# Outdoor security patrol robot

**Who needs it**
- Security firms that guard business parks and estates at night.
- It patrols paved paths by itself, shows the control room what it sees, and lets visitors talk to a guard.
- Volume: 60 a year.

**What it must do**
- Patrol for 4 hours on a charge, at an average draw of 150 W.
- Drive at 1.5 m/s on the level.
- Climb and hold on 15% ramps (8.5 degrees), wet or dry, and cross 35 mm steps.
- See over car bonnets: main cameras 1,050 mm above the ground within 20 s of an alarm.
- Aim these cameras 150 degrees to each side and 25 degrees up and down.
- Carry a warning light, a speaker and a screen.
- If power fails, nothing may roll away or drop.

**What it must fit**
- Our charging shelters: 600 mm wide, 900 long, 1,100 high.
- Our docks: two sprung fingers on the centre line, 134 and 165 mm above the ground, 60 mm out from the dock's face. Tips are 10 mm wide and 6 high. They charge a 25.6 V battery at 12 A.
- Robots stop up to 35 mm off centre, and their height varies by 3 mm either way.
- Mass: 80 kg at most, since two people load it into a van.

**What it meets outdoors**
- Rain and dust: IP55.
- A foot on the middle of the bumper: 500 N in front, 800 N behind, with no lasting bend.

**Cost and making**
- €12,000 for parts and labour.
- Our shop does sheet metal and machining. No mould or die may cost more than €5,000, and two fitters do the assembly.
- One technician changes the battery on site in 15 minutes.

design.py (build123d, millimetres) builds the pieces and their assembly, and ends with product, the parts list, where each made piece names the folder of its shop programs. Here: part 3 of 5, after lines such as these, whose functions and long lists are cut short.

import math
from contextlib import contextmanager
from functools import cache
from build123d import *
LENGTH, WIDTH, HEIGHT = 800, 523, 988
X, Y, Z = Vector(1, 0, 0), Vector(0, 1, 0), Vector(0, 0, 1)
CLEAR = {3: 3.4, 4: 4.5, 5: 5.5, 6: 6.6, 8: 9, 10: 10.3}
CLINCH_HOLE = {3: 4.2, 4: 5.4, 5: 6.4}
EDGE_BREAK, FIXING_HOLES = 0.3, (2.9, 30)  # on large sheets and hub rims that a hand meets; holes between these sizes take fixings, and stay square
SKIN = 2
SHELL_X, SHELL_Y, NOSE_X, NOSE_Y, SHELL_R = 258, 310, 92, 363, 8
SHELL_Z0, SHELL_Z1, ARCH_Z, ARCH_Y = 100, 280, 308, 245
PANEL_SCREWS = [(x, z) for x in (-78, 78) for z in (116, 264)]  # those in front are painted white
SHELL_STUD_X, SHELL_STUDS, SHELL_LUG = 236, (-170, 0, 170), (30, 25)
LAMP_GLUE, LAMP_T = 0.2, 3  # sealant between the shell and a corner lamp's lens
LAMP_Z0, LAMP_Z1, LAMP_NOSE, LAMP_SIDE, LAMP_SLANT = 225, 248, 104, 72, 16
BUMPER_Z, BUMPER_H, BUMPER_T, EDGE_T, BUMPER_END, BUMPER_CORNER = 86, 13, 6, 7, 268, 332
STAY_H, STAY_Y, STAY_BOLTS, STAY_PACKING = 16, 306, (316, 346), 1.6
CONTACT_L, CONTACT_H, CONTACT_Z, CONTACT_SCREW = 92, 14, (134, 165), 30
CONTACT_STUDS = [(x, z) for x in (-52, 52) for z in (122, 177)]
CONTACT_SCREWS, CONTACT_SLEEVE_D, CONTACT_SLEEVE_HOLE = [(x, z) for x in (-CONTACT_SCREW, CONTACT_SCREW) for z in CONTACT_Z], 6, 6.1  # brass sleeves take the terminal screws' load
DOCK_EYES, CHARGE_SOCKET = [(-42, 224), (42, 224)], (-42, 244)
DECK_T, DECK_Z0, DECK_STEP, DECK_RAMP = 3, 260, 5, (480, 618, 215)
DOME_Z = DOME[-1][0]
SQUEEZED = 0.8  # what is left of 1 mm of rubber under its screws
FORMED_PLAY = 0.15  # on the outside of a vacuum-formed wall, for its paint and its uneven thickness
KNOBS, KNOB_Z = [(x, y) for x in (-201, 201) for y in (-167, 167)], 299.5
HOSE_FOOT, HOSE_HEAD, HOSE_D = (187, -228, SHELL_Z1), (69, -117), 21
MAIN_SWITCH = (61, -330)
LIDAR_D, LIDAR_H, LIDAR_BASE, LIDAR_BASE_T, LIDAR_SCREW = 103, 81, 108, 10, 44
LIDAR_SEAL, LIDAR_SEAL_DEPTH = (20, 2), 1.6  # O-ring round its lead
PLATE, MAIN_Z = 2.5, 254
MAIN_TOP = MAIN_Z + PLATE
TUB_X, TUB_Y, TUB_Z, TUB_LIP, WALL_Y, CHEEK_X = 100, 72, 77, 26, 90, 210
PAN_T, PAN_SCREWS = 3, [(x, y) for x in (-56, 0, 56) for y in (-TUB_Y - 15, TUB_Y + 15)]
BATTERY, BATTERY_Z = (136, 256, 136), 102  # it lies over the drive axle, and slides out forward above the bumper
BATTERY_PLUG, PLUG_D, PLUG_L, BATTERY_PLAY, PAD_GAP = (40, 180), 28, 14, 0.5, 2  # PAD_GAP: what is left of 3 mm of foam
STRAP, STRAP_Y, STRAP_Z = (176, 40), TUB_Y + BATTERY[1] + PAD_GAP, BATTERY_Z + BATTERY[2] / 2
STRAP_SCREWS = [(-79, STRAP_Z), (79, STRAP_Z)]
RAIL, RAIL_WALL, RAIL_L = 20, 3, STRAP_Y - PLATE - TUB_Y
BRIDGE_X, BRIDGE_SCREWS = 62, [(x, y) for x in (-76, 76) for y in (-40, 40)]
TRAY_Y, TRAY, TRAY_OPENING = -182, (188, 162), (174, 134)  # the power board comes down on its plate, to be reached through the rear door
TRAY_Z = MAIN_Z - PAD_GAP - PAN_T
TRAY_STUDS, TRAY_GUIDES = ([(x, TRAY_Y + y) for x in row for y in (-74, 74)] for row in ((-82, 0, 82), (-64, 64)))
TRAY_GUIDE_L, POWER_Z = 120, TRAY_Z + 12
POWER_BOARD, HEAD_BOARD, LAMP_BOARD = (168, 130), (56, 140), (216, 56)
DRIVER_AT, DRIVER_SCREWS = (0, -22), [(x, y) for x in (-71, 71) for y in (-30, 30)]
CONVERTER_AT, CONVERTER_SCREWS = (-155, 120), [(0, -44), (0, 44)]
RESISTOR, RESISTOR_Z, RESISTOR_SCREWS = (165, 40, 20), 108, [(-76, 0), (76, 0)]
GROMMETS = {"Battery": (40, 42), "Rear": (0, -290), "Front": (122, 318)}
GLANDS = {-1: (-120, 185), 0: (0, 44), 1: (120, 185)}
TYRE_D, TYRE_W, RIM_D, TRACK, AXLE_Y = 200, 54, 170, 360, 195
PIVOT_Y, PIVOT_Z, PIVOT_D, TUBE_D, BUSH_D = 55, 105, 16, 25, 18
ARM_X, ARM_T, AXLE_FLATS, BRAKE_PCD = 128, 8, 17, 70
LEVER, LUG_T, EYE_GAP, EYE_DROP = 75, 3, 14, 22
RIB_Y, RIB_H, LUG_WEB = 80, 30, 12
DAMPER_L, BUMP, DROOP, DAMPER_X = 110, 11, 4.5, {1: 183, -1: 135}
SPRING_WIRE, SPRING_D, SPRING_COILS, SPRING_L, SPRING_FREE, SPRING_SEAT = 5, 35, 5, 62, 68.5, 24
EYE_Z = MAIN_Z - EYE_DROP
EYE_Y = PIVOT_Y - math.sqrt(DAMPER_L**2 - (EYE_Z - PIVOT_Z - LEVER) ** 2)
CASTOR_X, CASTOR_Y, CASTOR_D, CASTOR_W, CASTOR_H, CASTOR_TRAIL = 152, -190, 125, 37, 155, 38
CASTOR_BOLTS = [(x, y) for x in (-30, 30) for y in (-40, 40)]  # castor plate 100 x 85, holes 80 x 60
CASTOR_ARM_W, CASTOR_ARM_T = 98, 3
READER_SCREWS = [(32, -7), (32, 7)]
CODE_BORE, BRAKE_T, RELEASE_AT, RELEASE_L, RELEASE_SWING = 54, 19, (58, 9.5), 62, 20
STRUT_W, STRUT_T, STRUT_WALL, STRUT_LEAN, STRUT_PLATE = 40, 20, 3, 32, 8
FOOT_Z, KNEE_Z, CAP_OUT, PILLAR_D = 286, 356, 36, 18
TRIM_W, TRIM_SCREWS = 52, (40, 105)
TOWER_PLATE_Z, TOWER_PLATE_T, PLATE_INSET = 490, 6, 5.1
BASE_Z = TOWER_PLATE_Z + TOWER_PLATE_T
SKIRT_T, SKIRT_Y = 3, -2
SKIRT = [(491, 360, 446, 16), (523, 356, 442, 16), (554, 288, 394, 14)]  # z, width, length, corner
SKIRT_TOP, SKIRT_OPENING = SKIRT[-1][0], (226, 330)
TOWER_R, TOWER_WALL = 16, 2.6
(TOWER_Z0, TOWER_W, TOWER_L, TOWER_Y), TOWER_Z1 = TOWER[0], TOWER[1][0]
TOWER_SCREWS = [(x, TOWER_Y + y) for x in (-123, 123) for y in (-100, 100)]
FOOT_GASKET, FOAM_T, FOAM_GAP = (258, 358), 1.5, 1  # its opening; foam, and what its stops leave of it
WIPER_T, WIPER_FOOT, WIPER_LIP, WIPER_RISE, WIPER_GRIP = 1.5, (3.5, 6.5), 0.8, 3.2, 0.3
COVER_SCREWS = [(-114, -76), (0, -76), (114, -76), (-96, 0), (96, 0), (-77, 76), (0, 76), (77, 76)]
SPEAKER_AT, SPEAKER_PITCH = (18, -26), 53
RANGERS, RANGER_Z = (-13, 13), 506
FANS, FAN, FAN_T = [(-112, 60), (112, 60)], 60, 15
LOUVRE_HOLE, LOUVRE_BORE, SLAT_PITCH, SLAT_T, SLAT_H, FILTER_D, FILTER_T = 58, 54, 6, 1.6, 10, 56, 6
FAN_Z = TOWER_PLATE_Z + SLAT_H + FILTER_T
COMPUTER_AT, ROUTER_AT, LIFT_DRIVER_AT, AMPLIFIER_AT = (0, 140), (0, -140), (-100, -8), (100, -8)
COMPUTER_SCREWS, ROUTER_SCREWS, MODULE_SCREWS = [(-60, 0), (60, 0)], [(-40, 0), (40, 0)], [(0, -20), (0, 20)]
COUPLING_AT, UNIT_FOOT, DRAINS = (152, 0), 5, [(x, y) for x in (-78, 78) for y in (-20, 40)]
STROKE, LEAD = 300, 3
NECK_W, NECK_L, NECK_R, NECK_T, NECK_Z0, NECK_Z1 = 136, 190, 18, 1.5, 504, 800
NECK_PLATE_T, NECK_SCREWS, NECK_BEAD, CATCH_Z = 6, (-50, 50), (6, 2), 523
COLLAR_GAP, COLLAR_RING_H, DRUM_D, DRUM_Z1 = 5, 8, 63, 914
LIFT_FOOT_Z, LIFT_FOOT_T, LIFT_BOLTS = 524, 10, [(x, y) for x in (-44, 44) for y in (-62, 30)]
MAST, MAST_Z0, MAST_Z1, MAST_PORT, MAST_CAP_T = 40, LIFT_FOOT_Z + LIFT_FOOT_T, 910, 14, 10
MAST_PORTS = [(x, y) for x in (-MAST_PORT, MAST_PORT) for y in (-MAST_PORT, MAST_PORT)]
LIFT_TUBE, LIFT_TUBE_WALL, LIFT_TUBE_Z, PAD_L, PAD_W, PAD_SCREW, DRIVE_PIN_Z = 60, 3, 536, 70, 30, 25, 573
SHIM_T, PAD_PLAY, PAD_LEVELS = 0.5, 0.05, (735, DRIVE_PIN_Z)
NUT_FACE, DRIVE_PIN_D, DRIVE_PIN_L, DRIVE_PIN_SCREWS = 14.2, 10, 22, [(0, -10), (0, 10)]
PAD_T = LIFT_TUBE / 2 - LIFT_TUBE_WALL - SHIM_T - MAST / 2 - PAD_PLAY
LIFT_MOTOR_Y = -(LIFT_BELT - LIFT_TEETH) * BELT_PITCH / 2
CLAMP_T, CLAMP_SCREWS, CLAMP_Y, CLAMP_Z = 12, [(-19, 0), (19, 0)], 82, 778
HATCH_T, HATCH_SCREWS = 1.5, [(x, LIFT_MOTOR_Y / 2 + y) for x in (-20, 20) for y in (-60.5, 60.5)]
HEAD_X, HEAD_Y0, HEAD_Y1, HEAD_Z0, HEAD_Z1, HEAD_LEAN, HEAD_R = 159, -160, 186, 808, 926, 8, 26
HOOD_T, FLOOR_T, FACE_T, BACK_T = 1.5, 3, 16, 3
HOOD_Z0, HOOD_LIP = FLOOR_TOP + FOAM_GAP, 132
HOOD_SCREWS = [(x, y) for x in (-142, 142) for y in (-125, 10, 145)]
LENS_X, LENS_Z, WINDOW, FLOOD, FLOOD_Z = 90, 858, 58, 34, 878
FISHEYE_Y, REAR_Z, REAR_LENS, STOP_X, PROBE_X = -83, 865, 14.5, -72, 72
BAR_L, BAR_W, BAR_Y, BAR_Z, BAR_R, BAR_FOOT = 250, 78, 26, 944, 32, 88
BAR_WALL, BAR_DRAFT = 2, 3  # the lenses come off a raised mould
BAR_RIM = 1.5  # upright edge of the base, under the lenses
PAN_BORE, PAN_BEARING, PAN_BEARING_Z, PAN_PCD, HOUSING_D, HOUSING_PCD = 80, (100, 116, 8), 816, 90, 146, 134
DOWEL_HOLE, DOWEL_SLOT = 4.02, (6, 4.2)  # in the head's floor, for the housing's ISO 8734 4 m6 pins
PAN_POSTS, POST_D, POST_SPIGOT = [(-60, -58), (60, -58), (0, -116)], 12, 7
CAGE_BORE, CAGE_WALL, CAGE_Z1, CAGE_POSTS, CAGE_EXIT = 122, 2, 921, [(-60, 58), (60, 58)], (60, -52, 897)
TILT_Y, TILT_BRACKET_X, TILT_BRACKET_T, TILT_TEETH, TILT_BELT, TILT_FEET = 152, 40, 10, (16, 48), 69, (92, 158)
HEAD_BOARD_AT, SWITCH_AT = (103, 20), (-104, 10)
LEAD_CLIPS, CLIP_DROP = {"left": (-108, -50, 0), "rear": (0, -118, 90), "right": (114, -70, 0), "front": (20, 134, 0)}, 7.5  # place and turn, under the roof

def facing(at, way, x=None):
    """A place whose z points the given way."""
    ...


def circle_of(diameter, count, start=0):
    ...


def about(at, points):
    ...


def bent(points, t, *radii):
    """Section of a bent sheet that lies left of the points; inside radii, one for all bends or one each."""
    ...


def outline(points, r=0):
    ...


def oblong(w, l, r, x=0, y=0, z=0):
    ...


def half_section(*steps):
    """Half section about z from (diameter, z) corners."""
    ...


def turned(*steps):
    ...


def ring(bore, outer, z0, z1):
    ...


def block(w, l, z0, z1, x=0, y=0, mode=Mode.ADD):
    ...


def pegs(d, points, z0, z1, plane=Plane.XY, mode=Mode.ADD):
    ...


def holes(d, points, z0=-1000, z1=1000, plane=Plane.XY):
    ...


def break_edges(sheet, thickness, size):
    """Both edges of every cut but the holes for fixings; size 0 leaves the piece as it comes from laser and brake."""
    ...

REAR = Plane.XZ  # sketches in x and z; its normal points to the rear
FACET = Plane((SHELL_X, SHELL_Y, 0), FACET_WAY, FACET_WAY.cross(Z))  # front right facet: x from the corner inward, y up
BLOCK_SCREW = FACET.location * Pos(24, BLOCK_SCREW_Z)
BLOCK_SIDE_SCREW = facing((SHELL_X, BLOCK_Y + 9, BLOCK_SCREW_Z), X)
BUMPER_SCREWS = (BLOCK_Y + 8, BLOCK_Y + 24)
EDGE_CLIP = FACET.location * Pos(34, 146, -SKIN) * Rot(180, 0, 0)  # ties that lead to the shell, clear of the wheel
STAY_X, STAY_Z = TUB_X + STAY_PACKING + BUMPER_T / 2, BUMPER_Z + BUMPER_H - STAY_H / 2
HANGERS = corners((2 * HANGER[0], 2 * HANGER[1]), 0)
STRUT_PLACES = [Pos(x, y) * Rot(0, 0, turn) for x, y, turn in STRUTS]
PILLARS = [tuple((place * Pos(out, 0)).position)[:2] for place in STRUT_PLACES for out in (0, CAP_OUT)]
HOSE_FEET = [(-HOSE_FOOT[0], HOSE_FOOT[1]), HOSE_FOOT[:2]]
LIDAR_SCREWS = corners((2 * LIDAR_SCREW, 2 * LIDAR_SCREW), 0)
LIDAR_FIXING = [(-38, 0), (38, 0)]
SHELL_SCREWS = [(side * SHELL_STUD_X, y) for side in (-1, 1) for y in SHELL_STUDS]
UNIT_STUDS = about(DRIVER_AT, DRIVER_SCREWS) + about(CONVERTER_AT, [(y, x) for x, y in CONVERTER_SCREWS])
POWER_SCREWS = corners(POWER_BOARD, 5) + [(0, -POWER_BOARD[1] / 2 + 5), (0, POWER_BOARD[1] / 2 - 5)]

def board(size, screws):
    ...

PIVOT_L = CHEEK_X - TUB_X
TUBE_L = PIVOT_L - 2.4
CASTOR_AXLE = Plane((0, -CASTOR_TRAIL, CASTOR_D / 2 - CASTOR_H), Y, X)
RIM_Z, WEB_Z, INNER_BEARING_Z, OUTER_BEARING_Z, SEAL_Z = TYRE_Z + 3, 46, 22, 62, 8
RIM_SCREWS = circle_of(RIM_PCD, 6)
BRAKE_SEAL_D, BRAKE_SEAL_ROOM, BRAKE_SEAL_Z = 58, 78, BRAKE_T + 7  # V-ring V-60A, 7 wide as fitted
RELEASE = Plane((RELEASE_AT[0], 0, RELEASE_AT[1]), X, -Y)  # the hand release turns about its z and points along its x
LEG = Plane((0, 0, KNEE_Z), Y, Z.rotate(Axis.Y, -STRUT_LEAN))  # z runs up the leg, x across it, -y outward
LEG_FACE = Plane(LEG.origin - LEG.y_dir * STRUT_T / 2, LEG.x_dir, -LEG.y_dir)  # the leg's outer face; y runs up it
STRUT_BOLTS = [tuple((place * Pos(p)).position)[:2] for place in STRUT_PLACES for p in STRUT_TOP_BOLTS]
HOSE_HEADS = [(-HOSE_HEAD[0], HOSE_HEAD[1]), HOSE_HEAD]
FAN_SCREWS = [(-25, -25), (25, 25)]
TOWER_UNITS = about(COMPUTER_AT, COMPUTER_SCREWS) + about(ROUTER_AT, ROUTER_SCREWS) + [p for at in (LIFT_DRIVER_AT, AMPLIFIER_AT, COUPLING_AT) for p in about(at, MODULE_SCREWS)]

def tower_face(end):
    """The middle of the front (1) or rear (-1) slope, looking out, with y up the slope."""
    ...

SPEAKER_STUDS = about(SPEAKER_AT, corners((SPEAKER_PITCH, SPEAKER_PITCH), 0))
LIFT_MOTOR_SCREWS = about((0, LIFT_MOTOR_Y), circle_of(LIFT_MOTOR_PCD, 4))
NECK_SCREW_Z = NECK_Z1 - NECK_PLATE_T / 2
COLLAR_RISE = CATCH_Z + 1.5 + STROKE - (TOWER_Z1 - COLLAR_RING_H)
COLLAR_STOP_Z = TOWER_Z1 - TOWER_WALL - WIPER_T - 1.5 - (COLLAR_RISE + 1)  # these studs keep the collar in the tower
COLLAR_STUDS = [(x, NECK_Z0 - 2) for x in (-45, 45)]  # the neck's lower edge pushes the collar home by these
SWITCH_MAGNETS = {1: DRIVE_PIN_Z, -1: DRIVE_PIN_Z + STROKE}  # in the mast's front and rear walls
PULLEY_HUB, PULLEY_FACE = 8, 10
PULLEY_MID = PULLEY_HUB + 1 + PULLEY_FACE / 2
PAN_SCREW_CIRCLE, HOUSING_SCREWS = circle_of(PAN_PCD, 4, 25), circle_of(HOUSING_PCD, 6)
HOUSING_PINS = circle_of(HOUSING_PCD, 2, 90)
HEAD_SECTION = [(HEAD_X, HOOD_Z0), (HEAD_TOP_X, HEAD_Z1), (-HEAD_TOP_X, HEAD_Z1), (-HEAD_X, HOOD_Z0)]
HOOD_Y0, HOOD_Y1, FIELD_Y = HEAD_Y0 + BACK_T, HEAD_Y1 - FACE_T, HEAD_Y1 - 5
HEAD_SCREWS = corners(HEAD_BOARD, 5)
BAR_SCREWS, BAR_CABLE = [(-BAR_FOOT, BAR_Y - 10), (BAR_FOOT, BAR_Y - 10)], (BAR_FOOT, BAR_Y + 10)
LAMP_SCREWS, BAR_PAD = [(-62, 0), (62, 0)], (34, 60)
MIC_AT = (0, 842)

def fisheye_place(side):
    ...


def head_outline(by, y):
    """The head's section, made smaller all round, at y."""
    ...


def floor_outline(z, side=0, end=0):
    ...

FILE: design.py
def make_head_floor(edge=EDGE_BREAK):
    """The housing's rear dowel stands in a reamed hole and sets the gears' centres; the front one stands in a slot along their line."""
    with BuildPart() as floor:
        extrude(floor_outline(HEAD_Z0), FLOOR_T)
        holes(PAN_BEARING[0] + 10, [(0, 0)])
        holes(CLEAR[4], HOOD_SCREWS + HOUSING_SCREWS + about(SWITCH_AT, MODULE_SCREWS))
        holes(DOWEL_HOLE, HOUSING_PINS[1:])
        with BuildSketch(Plane.XY.offset(HEAD_Z0)):
            with Locations(HOUSING_PINS[0]):
                SlotOverall(*DOWEL_SLOT, rotation=90)
        extrude(amount=FLOOR_T, mode=Mode.SUBTRACT)
        holes(POST_SPIGOT, PAN_POSTS + CAGE_POSTS)
        holes(CLEAR[4], [(side * (TILT_BRACKET_X + TILT_BRACKET_T / 2), y) for side in (-1, 1) for y in TILT_FEET])
        holes(CLINCH_HOLE[3], about(HEAD_BOARD_AT, HEAD_SCREWS))
        break_edges(floor, FLOOR_T, edge)
    return floor.part


def make_hood():
    with BuildPart() as hood:
        extrude(REAR.offset(-HOOD_Y1) * bent([(HOOD_LIP, HOOD_Z0), *HEAD_SECTION, (-HOOD_LIP, HOOD_Z0)], HOOD_T, 2, HEAD_R - HOOD_T, HEAD_R - HOOD_T, 2), HOOD_Y1 - HOOD_Y0)
        holes(CLINCH_HOLE[4], HOOD_SCREWS, 0, HOOD_Z0 + 5)
        holes(CLEAR[4], BAR_SCREWS)
        holes(8, [BAR_CABLE])
        for side in (-1, 1):
            holes(30.2, [(0, 0)], -5, 5, Plane(fisheye_place(side)))
    return hood.part


def head_spigot(y0, y1):
    """The lip of an end panel that lies inside the hood's sides and top."""
    with BuildPart() as lip:
        extrude(head_outline(HOOD_T + 0.1, y1), y1 - y0)
        extrude(head_outline(HOOD_T + 2.1, y1), y1 - y0, mode=Mode.SUBTRACT)
        split(bisect_by=Plane.XY.offset(HOOD_Z0 + 6), keep=Keep.TOP)
    return lip.part


WINDOWS = [(-LENS_X, LENS_Z), (LENS_X, LENS_Z)]


def make_head_face():
    with BuildPart() as face:
        loft([head_outline(by, y) for by, y in ((0, HOOD_Y1), (0, HEAD_Y1 - 7), (2, HEAD_Y1 - 2), (6, HEAD_Y1))], ruled=True)
        loft([head_outline(15, FIELD_Y), head_outline(11, HEAD_Y1)], mode=Mode.SUBTRACT)  # sunk field
        extrude(head_outline(HOOD_T + 2.1, FIELD_Y - 2.5), FACE_T, mode=Mode.SUBTRACT)
        add(head_spigot(HOOD_Y1 - 7, HOOD_Y1))
        for size, (x, z) in [(WINDOW, p) for p in WINDOWS] + [(FLOOD, (0, FLOOD_Z))]:
            extrude(REAR * oblong(size - 5, size - 5, size / 6 - 2, x, z), -LENGTH, mode=Mode.SUBTRACT)
            extrude(REAR.offset(1 - FIELD_Y) * oblong(size + 0.4, size + 0.4, size / 6, x, z), -2, mode=Mode.SUBTRACT)
        holes(2, [MIC_AT], plane=REAR)
    return face.part


def make_window():
    with BuildPart() as window:
        extrude(oblong(WINDOW, WINDOW, WINDOW / 6), 3)
    return window.part


def make_flood_lamp():
    with BuildPart() as lamp:
        extrude(oblong(FLOOD, FLOOD, FLOOD / 6), 2)
        extrude(oblong(FLOOD - 6, FLOOD - 6, 4), -8)
    return lamp.part


def make_microphone():
    return turned((0, 0), (9.7, 0), (9.7, 4.5), (0, 4.5))


REAR_LENSES = [(-REAR_LENS, REAR_Z), (REAR_LENS, REAR_Z)]


def make_head_back():
    with BuildPart() as back:
        loft([head_outline(by, y) for by, y in ((0, HOOD_Y0), (0, HEAD_Y0 + 1), (1, HEAD_Y0))], ruled=True)
        add(head_spigot(HOOD_Y0, HOOD_Y0 + 7))
        block(2 * HOOD_LIP - 0.2, 10, HOOD_Z0, HOOD_Z0 + BACK_T, y=HOOD_Y0 + 5)  # lies on the gasket between the hood's lips
        with Locations(facing((0, HEAD_Y0, REAR_Z), -Y)):
            Cone(33, 30, 14, align=(Align.CENTER, Align.CENTER, Align.MIN))
        holes(57, [(0, REAR_Z)], 0, 11 - HEAD_Y0, REAR)
        holes(23.3, REAR_LENSES, plane=REAR)
        holes(12.2, [(STOP_X, REAR_Z), (PROBE_X, REAR_Z)], plane=REAR)
    return back.part


def make_rear_camera():
    """Twin-lens unit; its face, z = 0, is bonded behind the boss."""
    with BuildPart() as camera:
        pegs(55, [(0, 0)], -26, 0)
        pegs(23, [(x, 0) for x, _ in REAR_LENSES], 0, 3.5)
    return camera.part


def panel_unit(thread, head, height, depth, dome=0):
    """Held in a round hole by its nut; its head seats on z = 0."""
    return turned((0, -depth), (thread, -depth), (thread, 0), (head, 0), (head, height - 0.6), (head - 1.5 - dome, height), (0, height + dome / 4))


def make_fisheye():
    with BuildPart() as camera:
        revolve(half_section((0, -30), (30, -30), (30, 0), (48, 0), (48, 1.5), (42, 3), (0, 3)), Axis.Z)
        with Locations((0, 0, -8)):
            Sphere(15)
    return camera.part


def make_stop_button():
    return turned((0, -26), (12, -26), (12, 0), (16, 0), (16, 3), (11, 3), (11, 6), (19, 6), (19, 10), (13, 12), (0, 12))


def make_climate_probe():
    return panel_unit(12, 26, 5, 24, 5)


def make_main_switch():
    return panel_unit(19, 30, 2.5, 15)


def make_dock_sensor():
    return panel_unit(12, 15, 1.5, 16)


def make_lead_clip():
    """Its foot sticks to z = 0, and the leads pass along y."""
    with BuildPart() as clip:
        extrude(oblong(19, 19, 2), 1.5)
        pegs(13.5, [(0, CLIP_DROP)], -3, 3, REAR)
        holes(11, [(0, CLIP_DROP)], plane=REAR)
    return clip.part


def make_head_board():
    return board(HEAD_BOARD, HEAD_SCREWS)


def bar_outline(by):
    return oblong(BAR_L - 2 * by, BAR_W - 2 * by, BAR_R - by)


def make_bar_base():
    z = BAR_Z - 5
    with BuildPart() as base:
        loft([oblong(BAR_L - 14, BAR_W - 10, BAR_R - 5, y=BAR_Y, z=z), oblong(BAR_L, BAR_W, BAR_R, y=BAR_Y, z=BAR_Z - BAR_RIM)])
        extrude(Pos(0, BAR_Y, BAR_Z - BAR_RIM) * bar_outline(0), BAR_RIM)
        extrude(Pos(0, BAR_Y, BAR_Z) * bar_outline(BAR_WALL + 0.5), 3)  # upstand inside the lenses' bonded rim
        extrude(Pos(0, BAR_Y, BAR_Z) * bar_outline(BAR_WALL + 2.5), 3, mode=Mode.SUBTRACT)
        for x, _ in BAR_SCREWS:
            loft([oblong(*BAR_PAD, 6, x, BAR_Y, HEAD_Z1 + SQUEEZED), oblong(20, 50, 5, x, BAR_Y, z)])
        pegs(7, about((0, BAR_Y), LAMP_SCREWS), BAR_Z, BAR_Z + 5)
        holes(4, about((0, BAR_Y), LAMP_SCREWS), BAR_Z - 2, BAR_Z + 5)
        holes(5, BAR_SCREWS, HEAD_Z1, HEAD_Z1 + 10)
        holes(12, [BAR_CABLE])
    return base.part


def make_bar_gasket():
    """Under each foot of the light bar."""
    with BuildPart() as gasket:
        extrude(oblong(*BAR_PAD, 6, y=BAR_Y, z=HEAD_Z1), 1)
        holes(CLEAR[4], [(0, BAR_SCREWS[0][1])])
        holes(12, [(0, BAR_CABLE[1])])
    return gasket.part


def lens_body(wall):
    with BuildPart() as body:
        extrude(Plane.XY.offset(FORMED_PLAY) * bar_outline(wall), HEIGHT - BAR_Z - FORMED_PLAY - wall, taper=BAR_DRAFT)
        fillet(body.edges().group_by(Axis.Z)[-1], 13 - wall)
    return body.part


def make_bar_lens():
    """Half of a dome formed from tinted polycarbonate; the two colours are bonded together and to the base with clear sealant."""
    with BuildPart() as lens:
        add(lens_body(0))
        add(lens_body(BAR_WALL), mode=Mode.SUBTRACT)
        split(bisect_by=Plane.YZ.offset(FORMED_PLAY / 2), keep=Keep.TOP)
    return lens.part


def make_lamp_board():
    return board(LAMP_BOARD, LAMP_SCREWS)


def make_lamp_module():
    with BuildPart() as module:
        block(60, 16, 0, 6)
    return module.part


# ---- Standard parts


def hexagon(across, z0, z1, mode=Mode.ADD, plane=Plane.XY):
    r = across / math.sqrt(3)
    extrude(plane.offset(z0) * outline(circle_of(2 * r, 6)), z1 - z0, mode=mode)


SOCKET_HEAD = {3: 5.5, 4: 7, 5: 8.5, 6: 10, 8: 13, 10: 16}
KEY_SIZE = {3: 2.5, 4: 3, 5: 4, 6: 5, 8: 6, 10: 8}
LOCK_NUT = {3: (5.5, 2.4, 4), 4: (7, 3.2, 5), 5: (8, 4.7, 6.2), 6: (10, 5.2, 7), 8: (13, 6.8, 9.2), 10: (16, 8.4, 11.4), 16: (24, 14.8, 19.6)}


def screw(head, d, length, top):
    with BuildPart() as piece:
        revolve(half_section((0, -length), (d - 0.8, -length), (d, 0.4 - length), *head, (0, top)), Axis.Z)
        hexagon(KEY_SIZE[d] * (1 if top == d else 0.8), top - 0.4 * d, top, Mode.SUBTRACT)
    return piece.part


def cap_screw(d, length):
    k = SOCKET_HEAD[d]
    return screw([(d, 0), (k, 0), (k, 0.9 * d), (0.9 * k, d)], d, length, d)


def button_screw(d, length):
    return screw([(d, 0), (1.9 * d, 0), (1.9 * d, 0.08 * d), (1.7 * d, 0.24 * d), (0.85 * d, 0.55 * d)], d, length, 0.55 * d)


def flanged_screw(d, length):
    return screw([(d, 0), (2.35 * d, 0), (2.35 * d, 0.2 * d), (1.75 * d, 0.2 * d), (0.85 * d, 0.55 * d)], d, length, 0.55 * d)


def sunk_screw(d, length):
    return screw([(d, -0.62 * d), (2.24 * d, 0)], d, length, 0)


def set_screw(d, length):
    with BuildPart() as piece:
        pegs(d, [(0, 0)], -length, 0)
        hexagon(d / 2, -length / 2, 0, Mode.SUBTRACT)
    return piece.part

def nut(d, across, height):
    with BuildPart() as piece:
        hexagon(across, 0, height)
        Hole(d / 2)
    return piece.part


def lock_nut(d):
    across, hexagon_h, height = LOCK_NUT[d]
    with BuildPart() as piece:
        hexagon(across, 0, hexagon_h)
        pegs(0.9 * across, [(0, 0)], hexagon_h, height)
        Hole(d / 2)
    return piece.part


def clinch_nut(d):
    body, height = {3: (6.3, 1.5), 4: (7.9, 2), 5: (8.7, 2)}[d]
    return turned((d, -0.9), (CLINCH_HOLE[d], -0.9), (CLINCH_HOLE[d], 0), (body, 0), (body, height), (d, height))


def stud(d, length):
    return turned((0, 0), (d, 0), (d, length - 0.4), (d - 0.8, length), (0, length))


def dowel(d, length):
    return turned((0, 0), (d - 0.8, 0), (d, 0.4), (d, length - 0.4), (d - 0.8, length), (0, length))


def bearing_ring(size, inner):
    bore, outer, width = size
    middle = bore + 0.32 * (outer - bore)
    return ring(bore, middle, 0, width) if inner else ring(middle + 0.2, outer, 0, width)


def grommet(hole, bore, sheet):
    return turned((bore, -2), (hole + 1, -2), (hole + 2.6, 0), (hole, 0), (hole, sheet), (hole + 3.5, sheet), (hole + 3.5, sheet + 2), (bore, sheet + 2))


def cable_seal(leads):
    """A grommet whose membrane grips each lead."""
    with BuildPart() as seal:
        add(grommet(20, 15, PLATE))
        pegs(16, [(0, 0)], 0, PLATE)
        for d, points in leads.items():
            holes(d, points)
    return seal.part


def make_cable_gland():
    with BuildPart() as gland:
        revolve(half_section((0, -9), (16, -9), (16, 0), (20, 0), (20, 17), (15, 22), (0, 22)), Axis.Z)
        hexagon(20, 0, 4)
        Hole(5.5)
    return gland.part


# ---- Where each copy stands, what it moves with, and the order of assembly

PLACES, BODIES, JOINS, JOINTS, STOPS, LOOPS, SPRINGS, FOLLOWERS, DRIVES, ORDER = {}, {"frame": []}, [], [], [], [], [], [], [], []
WHERE, STEPS = {}, [ORDER]
HERE = Location()


def copy_of(piece, body, place):
    PLACES.setdefault(piece, []).append(place)
    name = f"{piece}-{len(PLACES[piece])}"
    BODIES.setdefault(body, []).append(name)
    WHERE[name] = place
    return name


def axis_of(place):
    return Plane(place).z_dir


def rounded(v):
    return [round(c, 4) + 0 for c in v]


def step(names, way=None, travel=30, **more):
    STEPS[-1].append({"put": list(names), **({"from": rounded(way), "travel": travel} if way else {}), **more})


def put(piece, body, place=HERE, way=None, travel=30, to=None, how="glue", **more):
    """One copy in a step of its own, joined to another if one is named."""
    name = copy_of(piece, body, place)
    step([name], way, travel, **more)
    if to:
        JOINS.append([name, to, how])
    return name


def fit(piece, body, places, travel=None, to=None, how="press", sign=1):
    """Screws, nuts and the like: each comes in along its own axis."""
    names, ways = [copy_of(piece, body, p) for p in places], {}
    for name in names:
        ways.setdefault(tuple(rounded(axis_of(WHERE[name]) * sign)), []).append(name)
        if to:
            JOINS.append([name, to, how])
    length = piece.rpartition("x")[2]
    for way, row in ways.items():
        step(row, way, travel or (int(length) + 2 if length.isdigit() else 14))
    return names


def on(points, z, way=Z, base=HERE):
    """Places at points of a level face of base, pointing up or down."""
    return [base * facing((x, y, z), way, X) for x, y in points]


@contextmanager
def group(name, way=None, travel=30, **more):
    """Built aside on the bench, then put in as one."""
    STEPS.append([])
    yield
    steps = STEPS.pop()
    STEPS[-1].append({"group": name, "steps": steps})
    step(["@" + name], way, travel, **more)


def joint(name, kind, parent, at, axis, limits=None, **more):
    JOINTS.append({"name": name, "type": kind, "on": parent, "moves": name, "at": rounded(at), "axis": rounded(axis), **({"range": limits} if limits else {}), **more})


def bearing(size, inner_body, outer_body, place, way, seat=None):
    """Its outer ring is pressed into the seat, if one is named."""
    inner, outer = copy_of(f"Bearing {size} inner", inner_body, place), copy_of(f"Bearing {size} outer", outer_body, place)
    step([inner, outer], way, 20)
    if seat:
        JOINS.append([outer, seat, "press"])
    return inner


def upright(x, y=0, z=0):
    """For plates that are drawn in y and z."""
    return facing((x, y, z), X, Y)


SIDES = {1: "right", -1: "left"}
ENDS = {1: "front", -1: "rear"}
BATTERY_FACE = facing((0, STRAP_Y, 0), Y, -X)
RESISTOR_FACE = facing((0, -TUB_Y, RESISTOR_Z), -Y, X)  # outside the rear wall, in the open air


def weld(piece, place, travel, *others):
    """A piece of the frame, offered up from below."""
    name = put(piece, "frame", place, -Z, travel)
    JOINS.extend([name, other, "weld"] for other in others)
    return name


def weld_frame():
    plate, ends = put("Main plate", "frame"), {}
    fit("Stud M6x12", "frame", on(KNOBS, MAIN_Z), to=plate, sign=-1)
    fit("Stud M5x12", "frame", on(BRIDGE_SCREWS, MAIN_Z), to=plate, sign=-1)
    for piece, points in (("Stud M6x16", HANGERS), ("Stud M5x16", SHELL_SCREWS), ("Stud M4x16", TRAY_STUDS), ("Stud M4x12", UNIT_STUDS + TRAY_GUIDES)):
        fit(piece, "frame", on(points, MAIN_TOP, -Z), to=plate, sign=-1)
    walls = {side: weld("Side wall", upright(side * (TUB_X - PLATE / 2)), 30, plate) for side in SIDES}
    for end in ENDS:
        with group(f"{ENDS[end]} wall", -Z, 190):
            ends[end] = put("End wall", "frame", Rot(0, 0, 90 - 90 * end))
            fit("Clinch nut M5", "frame", on([p for p in PAN_SCREWS if p[1] * end > 0], TUB_Z + PLATE), to=ends[end])
            if end < 0:
                fit("Stud M4x12", "frame", on(RESISTOR_SCREWS, -PLATE, Z, RESISTOR_FACE), to=ends[end], sign=-1)
    with group("battery cage", Y, RAIL_L + 70):
        frame = put("Battery frame", "frame", BATTERY_FACE)
        fit("Clinch nut M5", "frame", on(STRAP_SCREWS, -PLATE, -Z, BATTERY_FACE), to=frame)
        for side in SIDES:
            for up, z in ((1, BATTERY_Z + BATTERY[2] + BATTERY_PLAY + RAIL_WALL), (-1, BATTERY_Z - RAIL_WALL)):
                heel = (side * (BATTERY[0] / 2 + BATTERY_PLAY + RAIL_WALL), TUB_Y + RAIL_L / 2, z)
                JOINS.append([put("Battery rail", "frame", facing(heel, -Y * side * up, -X * side), -Y, 20, frame, "weld"), ends[1], "weld"])
    JOINS.extend([wall, other, "weld"] for wall in (*ends.values(), frame) for other in (plate, *walls.values()))
    for side in SIDES:
        cheek = weld("Cheek", upright(side * (CHEEK_X + PLATE / 2)), 30, plate)
        ribs = [weld("Damper rib", facing((side * (TUB_X + CHEEK_X) / 2, end * RIB_Y, MAIN_Z - RIB_H / 2), -Y, X), 180, plate, walls[side], cheek) for end in ENDS]
        for end in ENDS:
            for k in (-1, 1):
                weld("Damper lug", facing((side * DAMPER_X[end] + k * (EYE_GAP + LUG_T) / 2, 0, 0), X * end, Y * end), 40, plate, *ribs)
    return plate


def arm_angle(stroke):
    """How far an arm has swung up when its damper is shorter by that stroke."""
    dy, dz = PIVOT_Y - EYE_Y, EYE_Z - PIVOT_Z
    reach = math.hypot(dy, dz)
    return round(math.degrees(math.atan2(dy, dz) - math.acos((LEVER**2 + reach**2 - (DAMPER_L - stroke) ** 2) / (2 * LEVER * reach))), 2)


def pin_eye(body, side, at):
    place = facing(at - X * side * (EYE_GAP / 2 + LUG_T), X * side)
    fit("Damper screw", body, [place], 34)
    if body == "frame":  # between two lugs
        put("Lock nut M6", body, place * Rot(180, 0, 0), path=[[-side * 12, 0, 0], [0, 0, -170]])
    else:
        fit("Lock nut M6", body, [place * Rot(180, 0, 0)])


def hang_damper(side, end):
    corner = f"{ENDS[end]} {SIDES[side]}"
    top, low = Vector(side * DAMPER_X[end], end * EYE_Y, EYE_Z), Vector(side * DAMPER_X[end], end * PIVOT_Y, PIVOT_Z + LEVER)
    way, body, rod, arm = (low - top).normalized(), f"{corner} damper", f"{corner} rod", f"{corner} arm"
    place = facing(top, way, X)
    with group(body, -Z, 170):
        pair = [copy_of("Damper body", body, place), copy_of("Damper rod", rod, place)]
        step(pair)
        spring = put("Spring", "frame", place * Pos(0, 0, SPRING_SEAT), -way, 100)
        put("Spring collar", body, place, -way, 40)
        fit("Set screw M3x6", body, [place * facing((17, 0, SPRING_SEAT - 3.5), X)])
    pin_eye("frame", side, top)
    joint(arm, "hinge", "frame", (side * CASTOR_X, end * PIVOT_Y, PIVOT_Z), X * end, [arm_angle(-DROOP), arm_angle(BUMP)])
    joint(body, "hinge", "frame", top, X * end)
    joint(rod, "slide", body, top, way, [-BUMP, DROOP])
    LOOPS.append({"between": [rod, arm], "at": rounded(low), "axis": [1, 0, 0]})
    STOPS.extend({"joint": arm, "at": arm_angle(stroke), "between": pair} for stroke in (-DROOP, BUMP))
    SPRINGS.append({"copy": spring, "from": [body, rounded(top + way * SPRING_SEAT)], "to": [rod, rounded(top + way * (SPRING_SEAT + SPRING_L))]})
    return arm, low


def weld_arm(arm, side, end, piece, place):
    middle = side * (TUB_X + PIVOT_L / 2)
    pivot = upright(middle, end * PIVOT_Y, PIVOT_Z)
    main = put(piece, arm, place)
    levers = [put("Damper lever", arm, upright(side * DAMPER_X[end] + k * (EYE_GAP + LUG_T) / 2, end * PIVOT_Y, PIVOT_Z), Z, 80) for k in (-1, 1)]
    tube = put("Pivot tube", arm, pivot, X * side, 115, main, "weld")
    JOINS.extend([lever, tube, "weld"] for lever in levers)
    fit("Pivot bush", arm, [facing(pivot.position + X * k * TUBE_L / 2, X * k) for k in (-1, 1)], to=tube)
    put("Pivot sleeve", "frame", pivot, X * side, 115)


def build_hub_servo(side, arm, wheel):
    hub, out = facing((side * ARM_X, AXLE_Y, TYRE_D / 2), X * side, Y), X * side
    with group(wheel + " brake", out, 30):
        pivot, release = hub * RELEASE.location, f"{SIDES[side]} release"
        brake = [copy_of("Brake lever", release, pivot), copy_of("Brake", arm, hub)]
        step([*brake, copy_of("Release switch", arm, hub), copy_of("Brake disc", wheel, hub)])
    joint(release, "hinge", arm, pivot.position, -axis_of(pivot), [0, RELEASE_SWING], holds_by=brake)
    STOPS.extend({"joint": release, "at": at, "between": brake} for at in (0, RELEASE_SWING))
    fit("Cap screw M5x16", arm, on(circle_of(BRAKE_PCD, 3), -ARM_T, -Z, hub))
    with group(wheel, out, 50):
        axle = put("Axle", arm, hub)
        put("Key", arm, hub, Y, 10, axle, "press")
        with group(wheel + " stator", out, 40):
            carrier = put("Stator carrier", arm, hub)
            stator = copy_of("Stator", arm, hub)
            step([stator, copy_of("Winding", arm, hub)], -out, 40)
            put("Encoder reader", arm, hub, -out, 20)
            fit("Cap screw M3x12", arm, on(READER_SCREWS, WEB_Z - 6, -Z, hub))
        with group(wheel + " cover", -out, 60):
            cover = put("Hub cover", wheel, hub)
            bearing(6005, arm, wheel, hub * Pos(0, 0, INNER_BEARING_Z), out, cover)
            put("Shaft seal", wheel, hub * Pos(0, 0, SEAL_Z + 0.3), -out, 12, cover, "press")
            put("Code disc", wheel, hub, out, 10, cover)
            put("Hub seal", wheel, hub * Pos(0, 0, RIM_Z + 0.42), out, 10)
            put("Brake seal", wheel, hub * Pos(0, 0, BRAKE_SEAL_Z) * Rot(180, 0, 0), -out, 20, cover, "press")
        with group(wheel + " shell", out, 60):
            shell = put("Hub shell", wheel, hub)
            bearing(6202, arm, wheel, hub * Pos(0, 0, OUTER_BEARING_Z), -out, shell)
            rotor = put("Magnet ring", wheel, hub, -out, 45, shell)
            tyre = put("Tyre", wheel, hub, -out, 60, shell)
        fit("Sunk screw M4x14", wheel, on(RIM_SCREWS, RIM_Z - 6, -Z, hub))
    fit("Washer M16", arm, on([(0, 0)], -ARM_T, -Z, hub), 28)
    fit("Axle nut", arm, on([(0, 0)], -ARM_T - 3, -Z, hub), 26)
    put("Axle potting", arm, hub, to=axle, in_place="poured")
    JOINS.extend([[carrier, axle, "press"], [stator, carrier, "press"]])
    joint(wheel, "hinge", arm, (side * TRACK / 2, AXLE_Y, TYRE_D / 2), -X)
    # Braking with 15 N m a wheel would lift the castors, so the driver's braking current is set to 12 A, 10 N m; the brakes' rail enables it, so that the two never add up.
    # Slopes, read by the attitude sensor: from 5 degrees it runs at 0.5 m/s with the head down and brakes with 12 N m, and so stops within 0.17 m down 15 degrees.
    # From 10 degrees it does not reverse, since castors that have swung forward would ask a friction of 0.74.
    DRIVES.append({"joint": wheel, "by": [stator, rotor], "rated": 12.5, "peak": 25, "speed": 1146, "brake": True})  # at the driver's 15 A and 30 A
    return [wheel, tyre]


def bolt_castor(side, arm):
    top, swivel, wheel = Pos(side * CASTOR_X, CASTOR_Y, CASTOR_H), f"{SIDES[side]} swivel", f"{SIDES[side]} castor"
    axle = top * CASTOR_AXLE.location
    unit = [copy_of("Castor plate", arm, top), copy_of("Castor fork", swivel, top), copy_of("Castor wheel", wheel, axle)]
    step(unit, -Z, 60)
    fit("Cap screw M8x16", arm, on(CASTOR_BOLTS, CASTOR_ARM_T, Z, top))
    for place in on(CASTOR_BOLTS, -3, -Z, top):
        put("Lock nut M8", arm, place, path=[[0, 0, -11], [0, math.copysign(24, place.position.Y - CASTOR_Y), 0]])
    joint(swivel, "hinge", arm, top.position, Z)
    joint(wheel, "hinge", swivel, axle.position, -X)
    return [wheel, unit[2]]


def fit_suspension():
    wheels = []
    for side in SIDES:
        for end, (arm, eye) in [(end, hang_damper(side, end)) for end in (-1, 1)]:
            with group(arm, -Z, 200):
                if end > 0:
                    weld_arm(arm, side, end, "Drive arm", upright(side * (ARM_X - ARM_T / 2)))
                    wheels.append(build_hub_servo(side, arm, f"{SIDES[side]} wheel"))
                else:
                    weld_arm(arm, side, end, "Castor arm", Pos(side * CASTOR_X, 0))
                    wheels.append(bolt_castor(side, arm))
            fit("Cap screw M10x130", "frame", [facing((side * (CHEEK_X + PLATE), end * PIVOT_Y, PIVOT_Z), X * side)])
            fit("Lock nut M10", "frame", [facing((side * (TUB_X - PLATE), end * PIVOT_Y, PIVOT_Z), -X * side)], 18)
            pin_eye(arm, side, eye)
    return wheels


def fit_electrics(plate):
    for name, at in GROMMETS.items():
        fit(f"{name} cable seal", "frame", on([at], MAIN_Z), to=plate, how="snap")
    fit("Cable gland", "frame", on(GLANDS.values(), MAIN_TOP))
    fit("Panel nut M16", "frame", on(GLANDS.values(), MAIN_Z, -Z))
    for piece, place, studs in (("Servo driver", facing((*DRIVER_AT, MAIN_Z), -Z, X), DRIVER_SCREWS), ("Converter", facing((*CONVERTER_AT, MAIN_Z), -Z, Y), CONVERTER_SCREWS)):
        fit(piece, "frame", [place], 190)
        fit("Lock nut M4", "frame", on(studs, 3, Z, place))
    fit("Braking resistor", "frame", [RESISTOR_FACE], 30)
    fit("Lock nut M4", "frame", on(RESISTOR_SCREWS, 2, Z, RESISTOR_FACE))
    plug = facing((BATTERY_PLUG[0], TUB_Y, BATTERY_PLUG[1]), Y, X)
    fit("Battery plug", "frame", [plug], 24)
    fit("Panel nut M25", "frame", on([(0, 0)], -PLATE, -Z, plug), 20)
    with group("lidar bridge", Z, 40):
        bridge = put("Lidar bridge", "frame")
        fit("Clinch nut M5", "frame", on(LIDAR_SCREWS, DOME_Z - DECK_T - SKIN, -Z), to=bridge)
        fit("Grommet", "frame", on([(0, 0)], DOME_Z - DECK_T - SKIN), to=bridge, how="snap")
    fit("Lock nut M5", "frame", on(BRIDGE_SCREWS, MAIN_TOP + SKIN))
    fit("Deck post", "frame", on(KNOBS, MAIN_TOP))


def fit_power_board():
    """It slides down four guides and rests on their washers while all leads are plugged in through the rear door, and likewise to change a fuse."""
    fit("Tray guide", "frame", on(TRAY_GUIDES, MAIN_Z, -Z))
    with group("electronics", -Z, TRAY_GUIDE_L + 5):
        tray, posts = put("Electronics plate", "frame"), about((0, TRAY_Y), POWER_SCREWS)
        fit("Board standoff", "frame", on(posts, TRAY_Z), to=tray, sign=-1)
        put("Tray gasket", "frame", HERE, Z, 20, tray)
        put("Drain valve", "frame", Pos(0, TRAY_Y, TRAY_Z), -Z, 10, tray)
        fit("Tray spacer", "frame", on(TRAY_STUDS, TRAY_Z + PAN_T))
        put("Power board", "frame", Pos(0, TRAY_Y, POWER_Z), Z)
        fit("Button screw M3x6", "frame", on(posts, POWER_Z + 1.6))
    fit("Large washer M4", "frame", on(TRAY_GUIDES, MAIN_Z - TRAY_GUIDE_L, -Z))
    fit("Button screw M4x8", "frame", on(TRAY_GUIDES, MAIN_Z - TRAY_GUIDE_L - 1, -Z))
    fit("Lock nut M4", "frame", on(TRAY_STUDS, TRAY_Z, -Z))


def fit_battery():
    """It is changed on the ground: the front panel and the strap come off, and it slides off its plug."""
    put("Belly pan", "frame", HERE, -Z)
    fit("Button screw M5x10", "frame", on(PAN_SCREWS, TUB_Z - PAN_T, -Z))
    put("Battery", "frame", HERE, Y, BATTERY[1] + 80)
    with group("battery strap", Y, 20):
        put("Battery pad", "frame", BATTERY_FACE, -Y, 10, put("Battery strap", "frame", BATTERY_FACE))
    fit("Button screw M5x10", "frame", on(STRAP_SCREWS, PAN_T, Z, BATTERY_FACE))


def corner_place(place, side, end):
    """A place of the front right corner, at another corner."""
    flip = lambda v: Vector(side * v.X, end * v.Y, v.Z)
    return facing(flip(place.position), flip(axis_of(place)), flip(Plane(place).x_dir))


def handed(piece, side, end):
    """The piece for that corner, and its place."""
    return piece + (" mirrored" if side != end else ""), Rot(0, 0, 0 if end > 0 else 180)


def fit_covers():
    front, rear = (facing((0, end * NOSE_Y, 0), Y * end, -X * end) for end in ENDS)  # the panels' inner faces
    fit("Bumper hanger", "frame", on(HANGERS, MAIN_Z, -Z), 20)
    for side in SIDES:
        with group(f"{SIDES[side]} shell", X * side, 270):
            turn = Rot(0, 0, 90 - 90 * side)
            shell = put("Side shell", "frame", turn)
            for y in SHELL_STUDS:
                put("Shell lug", "frame", turn * Pos(0, y), -X * side, 20, shell, "weld")
            for end in ENDS:
                nuts = [place * Pos(0, 0, -SKIN) * Rot(180, 0, 0) for place in (BLOCK_SCREW, BLOCK_SIDE_SCREW)] + on(PANEL_SCREWS[:2], -SKIN, -Z, front)
                fit("Clinch nut M4", "frame", [corner_place(place, side, end) for place in nuts], to=shell)
                piece, place = handed("Corner lamp", side, end)
                lens = put(piece, "frame", place, axis_of(corner_place(facing((0, 0, 0), -X - FACET.z_dir), side, end)), 20, shell)
                fit("Lamp module", "frame", [corner_place(FACET.location * Pos(50, (LAMP_Z0 + LAMP_Z1) / 2, -SKIN - LAMP_T - 1.5 * LAMP_GLUE) * Rot(180, 0, 0), side, end)], to=lens, how="glue")
            fit("Lead clip", "frame", [corner_place(EDGE_CLIP, side, side)], to=shell, how="glue")
            put("Side strip", "frame", facing((side * SHELL_X, 0, SHELL_Z0), -Y * side, X * side), -Z, 20, shell)
    fit("Lock nut M5", "frame", on(SHELL_SCREWS, MAIN_Z - LUG_T, -Z))
    put("Front panel", "frame", Rot(0, 0, 180), Y)
    fit("White screw M4x6", "frame", on(PANEL_SCREWS, SKIN, Z, front))
    with group("rear panel", -Y, 40):
        panel = put("Rear panel", "frame")
        fit("Stud M3x18", "frame", on(CONTACT_STUDS, SKIN, -Z, rear), to=panel, sign=-1)
        with group("contacts", Y, 30):
            put("Contact block", "frame", rear)
            fit("Charge contact", "frame", on([(0, z) for z in CONTACT_Z], -5, Z, rear))
            fit("Contact sleeve", "frame", on(CONTACT_SCREWS, -10, -Z, rear))
            fit("Button screw M4x10", "frame", on(CONTACT_SCREWS, -10, -Z, rear))
        fit("Lock nut M3", "frame", on(CONTACT_STUDS, -10, -Z, rear))
        fit("Dock sensor", "frame", on(DOCK_EYES, SKIN, Z, rear), 20)
        fit("Charge socket", "frame", on([CHARGE_SOCKET], SKIN, Z, rear), 20)
        fit("Panel nut M12", "frame", on([*DOCK_EYES, CHARGE_SOCKET], 0, -Z, rear), 18)
    fit("Button screw M4x6", "frame", on(PANEL_SCREWS, SKIN, Z, rear))
    for end in ENDS:
        with group(f"{ENDS[end]} bumper", Y * end, 80):
            bar = put("Bumper bar", "frame", Rot(0, 0, 90 - 90 * end))
            for side in SIDES:
                put("Bumper stay", "frame", facing((side * STAY_X, end * STAY_Y, STAY_Z), Y * end, X * side), -Y * end, 20, bar, "weld")
                put("Bumper gusset", "frame", facing((0, 0, BUMPER_Z - BUMPER_T / 2), Z * side * end, X * side), -Z, 20, bar, "weld")
            put("Touch edge", "frame", Rot(0, 0, 90 - 90 * end), Y * end, 20, bar)
            for side in SIDES:
                places = lambda x: [facing((side * x, end * y, BUMPER_Z + BUMPER_H / 2), X * side) for y in BUMPER_SCREWS]
                with group(f"{ENDS[end]} {SIDES[side]} block", Z, 40):
                    piece, place = handed("Bumper block", side, end)
                    fit("Insert M3x6", "frame", places(WIDTH / 2 - BUMPER_T), to=put(piece, "frame", place))
                fit("Sunk screw M3x12", "frame", places(WIDTH / 2))
        bolts = [facing((side * (TUB_X - PLATE), end * y, STAY_Z), -X * side) for side in SIDES for y in STAY_BOLTS]
        step([copy_of("Washer M6", "frame", place * Pos(0, 0, -PLATE - STAY_PACKING)) for place in bolts], -Z, 20)  # packing, chosen to suit the welded frame
        fit("Cap screw M6x12", "frame", bolts)
        fit("Button screw M6x20", "frame", on([p for p in HANGERS if p[1] * end > 0], BUMPER_Z - BUMPER_T, -Z))
        fit("Button screw M4x10", "frame", [corner_place(BLOCK_SCREW * Pos(0, 0, 6), side, end) for side in SIDES], 20)
        fit("Sunk screw M4x10", "frame", [corner_place(BLOCK_SIDE_SCREW * Pos(0, 0, WIDTH / 2 - SHELL_X), side, end) for side in SIDES])


def fit_deck(plate):
    put("Deck gasket", "frame", HERE, Z, 120, plate)
    with group("deck", Z, 120):
        put("Deck", "frame")
        fit("Hose gland", "frame", on(HOSE_FEET, HOSE_FOOT[2]))
        fit("Panel nut M25", "frame", on(HOSE_FEET, HOSE_FOOT[2] - DECK_T, -Z))
        fit("Main switch", "frame", on([MAIN_SWITCH], SHELL_Z1), 20)
        fit("Panel nut M19", "frame", on([MAIN_SWITCH], SHELL_Z1 - DECK_T, -Z))
    fit("Knob washer", "frame", on(KNOBS, KNOB_Z))
    fit("Deck knob", "frame", on(KNOBS, KNOB_Z + SQUEEZED), 20)
    base = Pos(0, 0, DOME_Z + SQUEEZED)
    with group("lidar", Z, 30):
        plate = put("Lidar base", "frame", base)
        put("Lidar seal", "frame", base * Pos(0, 0, LIDAR_BASE_T - LIDAR_SEAL_DEPTH / 2), Z, 10)
        step([copy_of(piece, "frame", base * Pos(0, 0, LIDAR_BASE_T)) for piece in ("Lidar", "Lidar cap")], Z)
        fit("Sunk screw M5x16", "frame", on(LIDAR_FIXING, 0, -Z, base))
        put("Lidar gasket", "frame", base * Pos(0, 0, -1), -Z, 10, plate)
    fit("Lidar washer", "frame", on(LIDAR_SCREWS, LIDAR_BASE_T, Z, base))
    fit("Button screw M5x20", "frame", on(LIDAR_SCREWS, LIDAR_BASE_T + SQUEEZED, Z, base))


def fit_struts():
    fit("Pillar", "frame", on(PILLARS, MAIN_TOP), 40)
    for k, place in enumerate(STRUT_PLACES):
        face = place * LEG_FACE.location
        put("Foot seal", "frame", place * Pos(0, 0, FOOT_Z), Z)
        with group(f"strut {k + 1}", Z, 30):
            foot = put("Strut foot", "frame", place * Pos(0, 0, FOOT_Z))
            post = put("Strut post", "frame", place, Z, 20, foot, "weld")
            leg = put("Strut leg", "frame", place * LEG.location, Z, 20, post, "weld")
            put("Strut head", "frame", place * Pos(0, 0, TOWER_PLATE_Z - STRUT_PLATE), Z, 20, leg, "weld")
            trim = put("Strut trim", "frame", face, axis_of(face))
            fit("Button screw M3x8", "frame", on([(0, s) for s in TRIM_SCREWS], 4, Z, face), 14)
            put("Strut inlay", "frame", face, axis_of(face), 10, trim)
        fit("Cap screw M8x40", "frame", on([(0, 0)], MAIN_Z, -Z, place))
        fit("Cap screw M8x50", "frame", on([(CAP_OUT, 0)], FOOT_Z + STRUT_PLATE, Z, place))
        fit("Lock nut M8", "frame", on([(CAP_OUT, 0)], MAIN_Z, -Z, place))
        fit("Strut cap", "frame", on([(CAP_OUT, 0)], FOOT_Z + STRUT_PLATE, Z, place))
        fit("Set screw M3x4", "frame", [place * facing((CAP_OUT + 10.5, 0, FOOT_Z + STRUT_PLATE + 5), X)])


def set_pulley(piece, body, place, way, flat=3.5, length=5):
    name = put(piece, body, place, way, 30)
    fit(f"Set screw M4x{length}", body, [place * facing((flat + length, 0, PULLEY_HUB / 2), X)], 10)
    return name


def clamp_cords(body, place):
    fit("Cord clamp", body, [place])
    fit("Button screw M3x16", body, on(CLAMP_SCREWS, CLAMP_T, Z, place))


def build_lift():
    round_tube = lambda r, z: [facing(Vector(0, 0, z) + way * r, way, Z.cross(way)) for way in (X, -X, Y, -Y)]
    foot = put("Lift foot", "frame")
    lower = bearing(608, "lead screw", "frame", Pos(0, 0, MAST_Z0 - 7), Z, foot)
    screw = copy_of("Lead screw", "lead screw", HERE)
    step([screw, copy_of("Lead nut", "lift", Pos(0, 0, DRIVE_PIN_Z))], Z, 45)
    mast = put("Mast", "frame", HERE, Z, 400)
    fit("Sunk screw M5x20", "frame", on(MAST_PORTS, LIFT_FOOT_Z, -Z))
    fit("Magnet", "frame", [facing((0, end * (MAST / 2 - 2.2), z), Y * end) for end, z in SWITCH_MAGNETS.items()], to=mast, how="glue")
    motor = facing((0, LIFT_MOTOR_Y, MAST_Z0), -Z, X + Y)  # the shaft's flat looks between two screws
    step([copy_of("Lift motor", "frame", motor), copy_of("Lift motor shaft", "lift motor", motor)], Z, 40)
    fit("Washer M4", "frame", on(LIFT_MOTOR_SCREWS, LIFT_FOOT_Z, -Z))
    fit("Button screw M4x16", "frame", on(LIFT_MOTOR_SCREWS, LIFT_FOOT_Z - 0.8, -Z))
    for body, y, flat in (("lead screw", 0, X), ("lift motor", LIFT_MOTOR_Y, X + Y)):
        set_pulley("Lift pulley", body, facing((0, y, LIFT_FOOT_Z - 0.5), -Z, flat), -Z)
    put("Lift belt", "frame", facing((0, 0, LIFT_FOOT_Z - 0.5 - PULLEY_MID), Z, -Y), in_place="wound")  # endless: it slides on together with its pulleys
    with group("carriage", Z, 400):
        tube = put("Lift tube", "lift")
        plate = put("Neck plate", "lift", HERE, Z, 20, tube, "weld")
        put("Cable drum", "lift", HERE, Z, 20, plate, "weld")
        clamp_cords("lift", facing((0, LIFT_TUBE / 2, CLAMP_Z), Y, X))
        for k, place in enumerate(place for z in PAD_LEVELS for place in round_tube(MAST / 2 + PAD_PLAY, z)):
            screws = [(0, -PAD_SCREW), (0, PAD_SCREW)]
            with group(f"pad {k + 1}", -Z, place.position.Z + PAD_L - LIFT_TUBE_Z):
                fit("Insert M3x6", "lift", on(screws, PAD_T, Z, place), to=put("Slide pad", "lift", place))
                fit("Pad shim", "lift", [place * Pos(0, 0, PAD_T)])
            fit("Button screw M3x8", "lift", on(screws, PAD_T + SHIM_T + LIFT_TUBE_WALL, Z, place))
        fit("Limit switch", "lift", round_tube(LIFT_TUBE / 2, DRIVE_PIN_Z)[2:], 10, tube, "glue")
    for place in round_tube(LIFT_TUBE / 2, DRIVE_PIN_Z)[:2]:
        fit("Drive pin", "lift", [place], DRIVE_PIN_L + 4)
        fit("Button screw M4x6", "lift", on(DRIVE_PIN_SCREWS, 3, Z, place))  # 0.8 N m and thread locker: they hold 320 N, and the wall's thread 1,750
    with group("mast cap", Z, 20):
        bearing(608, "lead screw", "frame", Pos(0, 0, MAST_Z1), -Z, put("Mast cap", "frame", Pos(0, 0, MAST_Z1)))
    fit("Button screw M5x20", "frame", on(MAST_PORTS, MAST_Z1 + MAST_CAP_T))
    JOINS.append([lower, screw, "press"])
    joint("lift", "slide", "frame", (0, 0, DRIVE_PIN_Z), Z, [0, STROKE])
    joint("lead screw", "hinge", "frame", (0, 0, MAST_Z0), Z)
    joint("lift motor", "hinge", "frame", (0, LIFT_MOTOR_Y, MAST_Z0), Z)
    STOPS.extend({"joint": "lift", "at": at, "between": ["Drive pin-1", mast]} for at in (0, STROKE))


def side_screws(x, z):
    return [facing((side * x, y, z), X * side) for side in SIDES for y in NECK_SCREWS]


def fit_column():
    with group("collar", Z, 430):
        collar = put("Collar", "collar")
        stops = fit("Stud M3x8", "collar", side_screws(NECK_W / 2 + COLLAR_GAP, COLLAR_STOP_Z), to=collar, sign=-1)
        fit("Stud M3x8", "collar", [facing((x, end * (NECK_L / 2 + COLLAR_GAP + NECK_T), z), -Y * end) for end in ENDS for x, z in COLLAR_STUDS], to=collar, sign=-1)
    with group("neck", Z, 430):
        neck = put("Neck", "lift")
        catches = fit("Stud M3x6", "lift", side_screws(NECK_W / 2 - NECK_T, CATCH_Z), to=neck, sign=-1)
    rim = put("Collar ring", "collar", HERE, Z, 200, collar)
    put("Collar wiper", "collar", Pos(0, 0, TOWER_Z1), to=rim, in_place="wound")
    fit("Button screw M3x8", "lift", side_screws(NECK_W / 2, NECK_SCREW_Z))
    JOINS.append([put("Neck sealant", "lift", to=neck, in_place="poured"), "Neck plate-1", "glue"])
    joint("collar", "slide", "frame", (0, 0, TOWER_Z1), Z, [0, COLLAR_RISE + 1])
    STOPS.append({"joint": "collar", "at": 0, "between": [collar, "Tower plate-1"]})
    FOLLOWERS.append({"joint": "collar", "between": [rim, catches[0]], "toward": -1})
    return stops[0]

def fit_tower():
    """For service the head is run up; then four screws free the shell and the skirt, which slide up the column."""
    with group("tower plate", Z, 60):
        plate = put("Tower plate", "frame")
        put("Skirt seal", "frame", to=plate, in_place="wound")
        fit("Drain valve", "frame", on(DRAINS, TOWER_PLATE_Z), to=plate, how="glue", sign=-1)
        fit("Lift spacer", "frame", on(LIFT_BOLTS, BASE_Z))
        with group("lift", Z, 60):
            build_lift()
        fit("Cap screw M6x45", "frame", on(LIFT_BOLTS, TOWER_PLATE_Z, -Z))
        clamp_cords("frame", Pos(0, CLAMP_Y, BASE_Z))
        put("Drain valve", "frame", Pos(0, LIFT_MOTOR_Y / 2, TOWER_PLATE_Z - HATCH_T), -Z, 10, put("Belt hatch", "frame", HERE, -Z))
        fit("Button screw M4x8", "frame", on(HATCH_SCREWS, TOWER_PLATE_Z - HATCH_T, -Z))
        fit("Hose gland", "frame", on(HOSE_HEADS, TOWER_PLATE_Z, -Z))
        fit("Panel nut M25", "frame", on(HOSE_HEADS, BASE_Z))
        for piece, at in (("Computer", COMPUTER_AT), ("Router", ROUTER_AT), ("Lift driver", LIFT_DRIVER_AT), ("Amplifier", AMPLIFIER_AT), ("Cord coupling", COUPLING_AT)):
            put(piece, "frame", Pos(*at, BASE_Z), Z)
        fit("Button screw M4x12", "frame", on(TOWER_UNITS, TOWER_PLATE_Z, -Z))
        for fan in FANS:
            put("Fan louvre", "frame", Pos(*fan, TOWER_PLATE_Z), Z, 30, plate)  # bedded in sealant
            put("Filter mat", "frame", Pos(*fan, FAN_Z - FILTER_T), Z)
            put("Fan", "frame", Pos(*fan, FAN_Z), Z)
            fit("Cap screw M4x30", "frame", on(about(fan, FAN_SCREWS), FAN_Z + FAN_T))
    fit("Cap screw M8x14", "frame", on(STRUT_BOLTS, BASE_Z))
    for piece, k in (("Hose mirrored", 1), ("Hose", 2)):
        hose = put(piece, "frame", in_place="threaded")
        JOINS.extend([hose, f"Hose gland-{n}", "press"] for n in (k, k + 2))  # bent into place and pushed in; the gland's claws catch a corrugation
    collar_stop = fit_column()
    front, rear = (tower_face(end).location * Pos(0, 0, FORMED_PLAY) for end in ENDS)
    with group("tower", Z, 440):
        shell = put("Tower shell", "frame")
        wiper = put("Neck wiper", "frame", Pos(0, 0, TOWER_Z1 - TOWER_WALL - WIPER_T), to=shell, in_place="wound")
        with group("cover frame", -axis_of(rear), 20):
            inside = rear * Pos(0, 0, -FORMED_PLAY - TOWER_WALL)
            frame = put("Cover frame", "frame", inside)
            fit("Clinch nut M3", "frame", on(COVER_SCREWS, -SKIN, -Z, inside), to=frame)
        JOINS.append([frame, shell, "glue"])
        for end in ENDS:
            with group(f"{ENDS[end]} tower foot", -Z, 20):
                foot = put("Tower foot", "frame", Pos(0, TOWER_Y) * Rot(0, 0, 90 - 90 * end))
                fit("Insert M4x8", "frame", on([p for p in TOWER_SCREWS if p[1] * end > 0], SKIRT_TOP + FORMED_PLAY, -Z), to=foot)
            JOINS.append([foot, shell, "glue"])
        bezel = put("Screen bezel", "frame", front, axis_of(front), 20, shell)
        put("Screen", "frame", front, axis_of(front), 30, bezel)
        put("Foot gasket", "frame", Pos(0, TOWER_Y, SKIRT_TOP + FOAM_GAP), -Z, 10, foot)
        with group("skirt", -Z, 20):
            (z0, _, l0, _), (z1, _, l1, _) = SKIRT[:2]
            y = SKIRT_Y + (l0 + (l1 - l0) * (RANGER_Z - z0) / (z1 - z0)) / 2
            fit("Ranger", "frame", [facing((x, y + 0.55, RANGER_Z), Y) for x in RANGERS], 24, put("Skirt", "frame"), "glue")
        fit("Tower spacer", "frame", on(TOWER_SCREWS, BASE_Z), sign=-1)
    for place in on(TOWER_SCREWS, TOWER_PLATE_Z, -Z):
        put("Button screw M4x12", "frame", place, path=[[0, 0, -16], [math.copysign(160, place.position.X), 0, 0]])
    STOPS.append({"joint": "collar", "at": COLLAR_RISE + 1, "between": [collar_stop, wiper]})
    put("Cover gasket", "frame", rear, axis_of(rear), 10, shell)
    fit("Cover spacer", "frame", on(COVER_SCREWS, 0, Z, rear))
    with group("service cover", axis_of(rear), 50):
        cover = put("Service cover", "frame", rear * Pos(0, 0, 1))
        fit("Stud M3x10", "frame", on(SPEAKER_STUDS, 1 + HOOD_T, -Z, rear), to=cover, sign=-1)
        put("Speaker gasket", "frame", rear * Pos(*SPEAKER_AT), -axis_of(rear), 20, cover)
        put("Speaker", "frame", rear * Pos(*SPEAKER_AT, 1 - SQUEEZED), -axis_of(rear), 20)
        fit("Lock nut M3", "frame", on(SPEAKER_STUDS, -1 - SQUEEZED, -Z, rear), 8)
    fit("Button screw M3x10", "frame", on(COVER_SCREWS, 1 + HOOD_T, Z, rear))
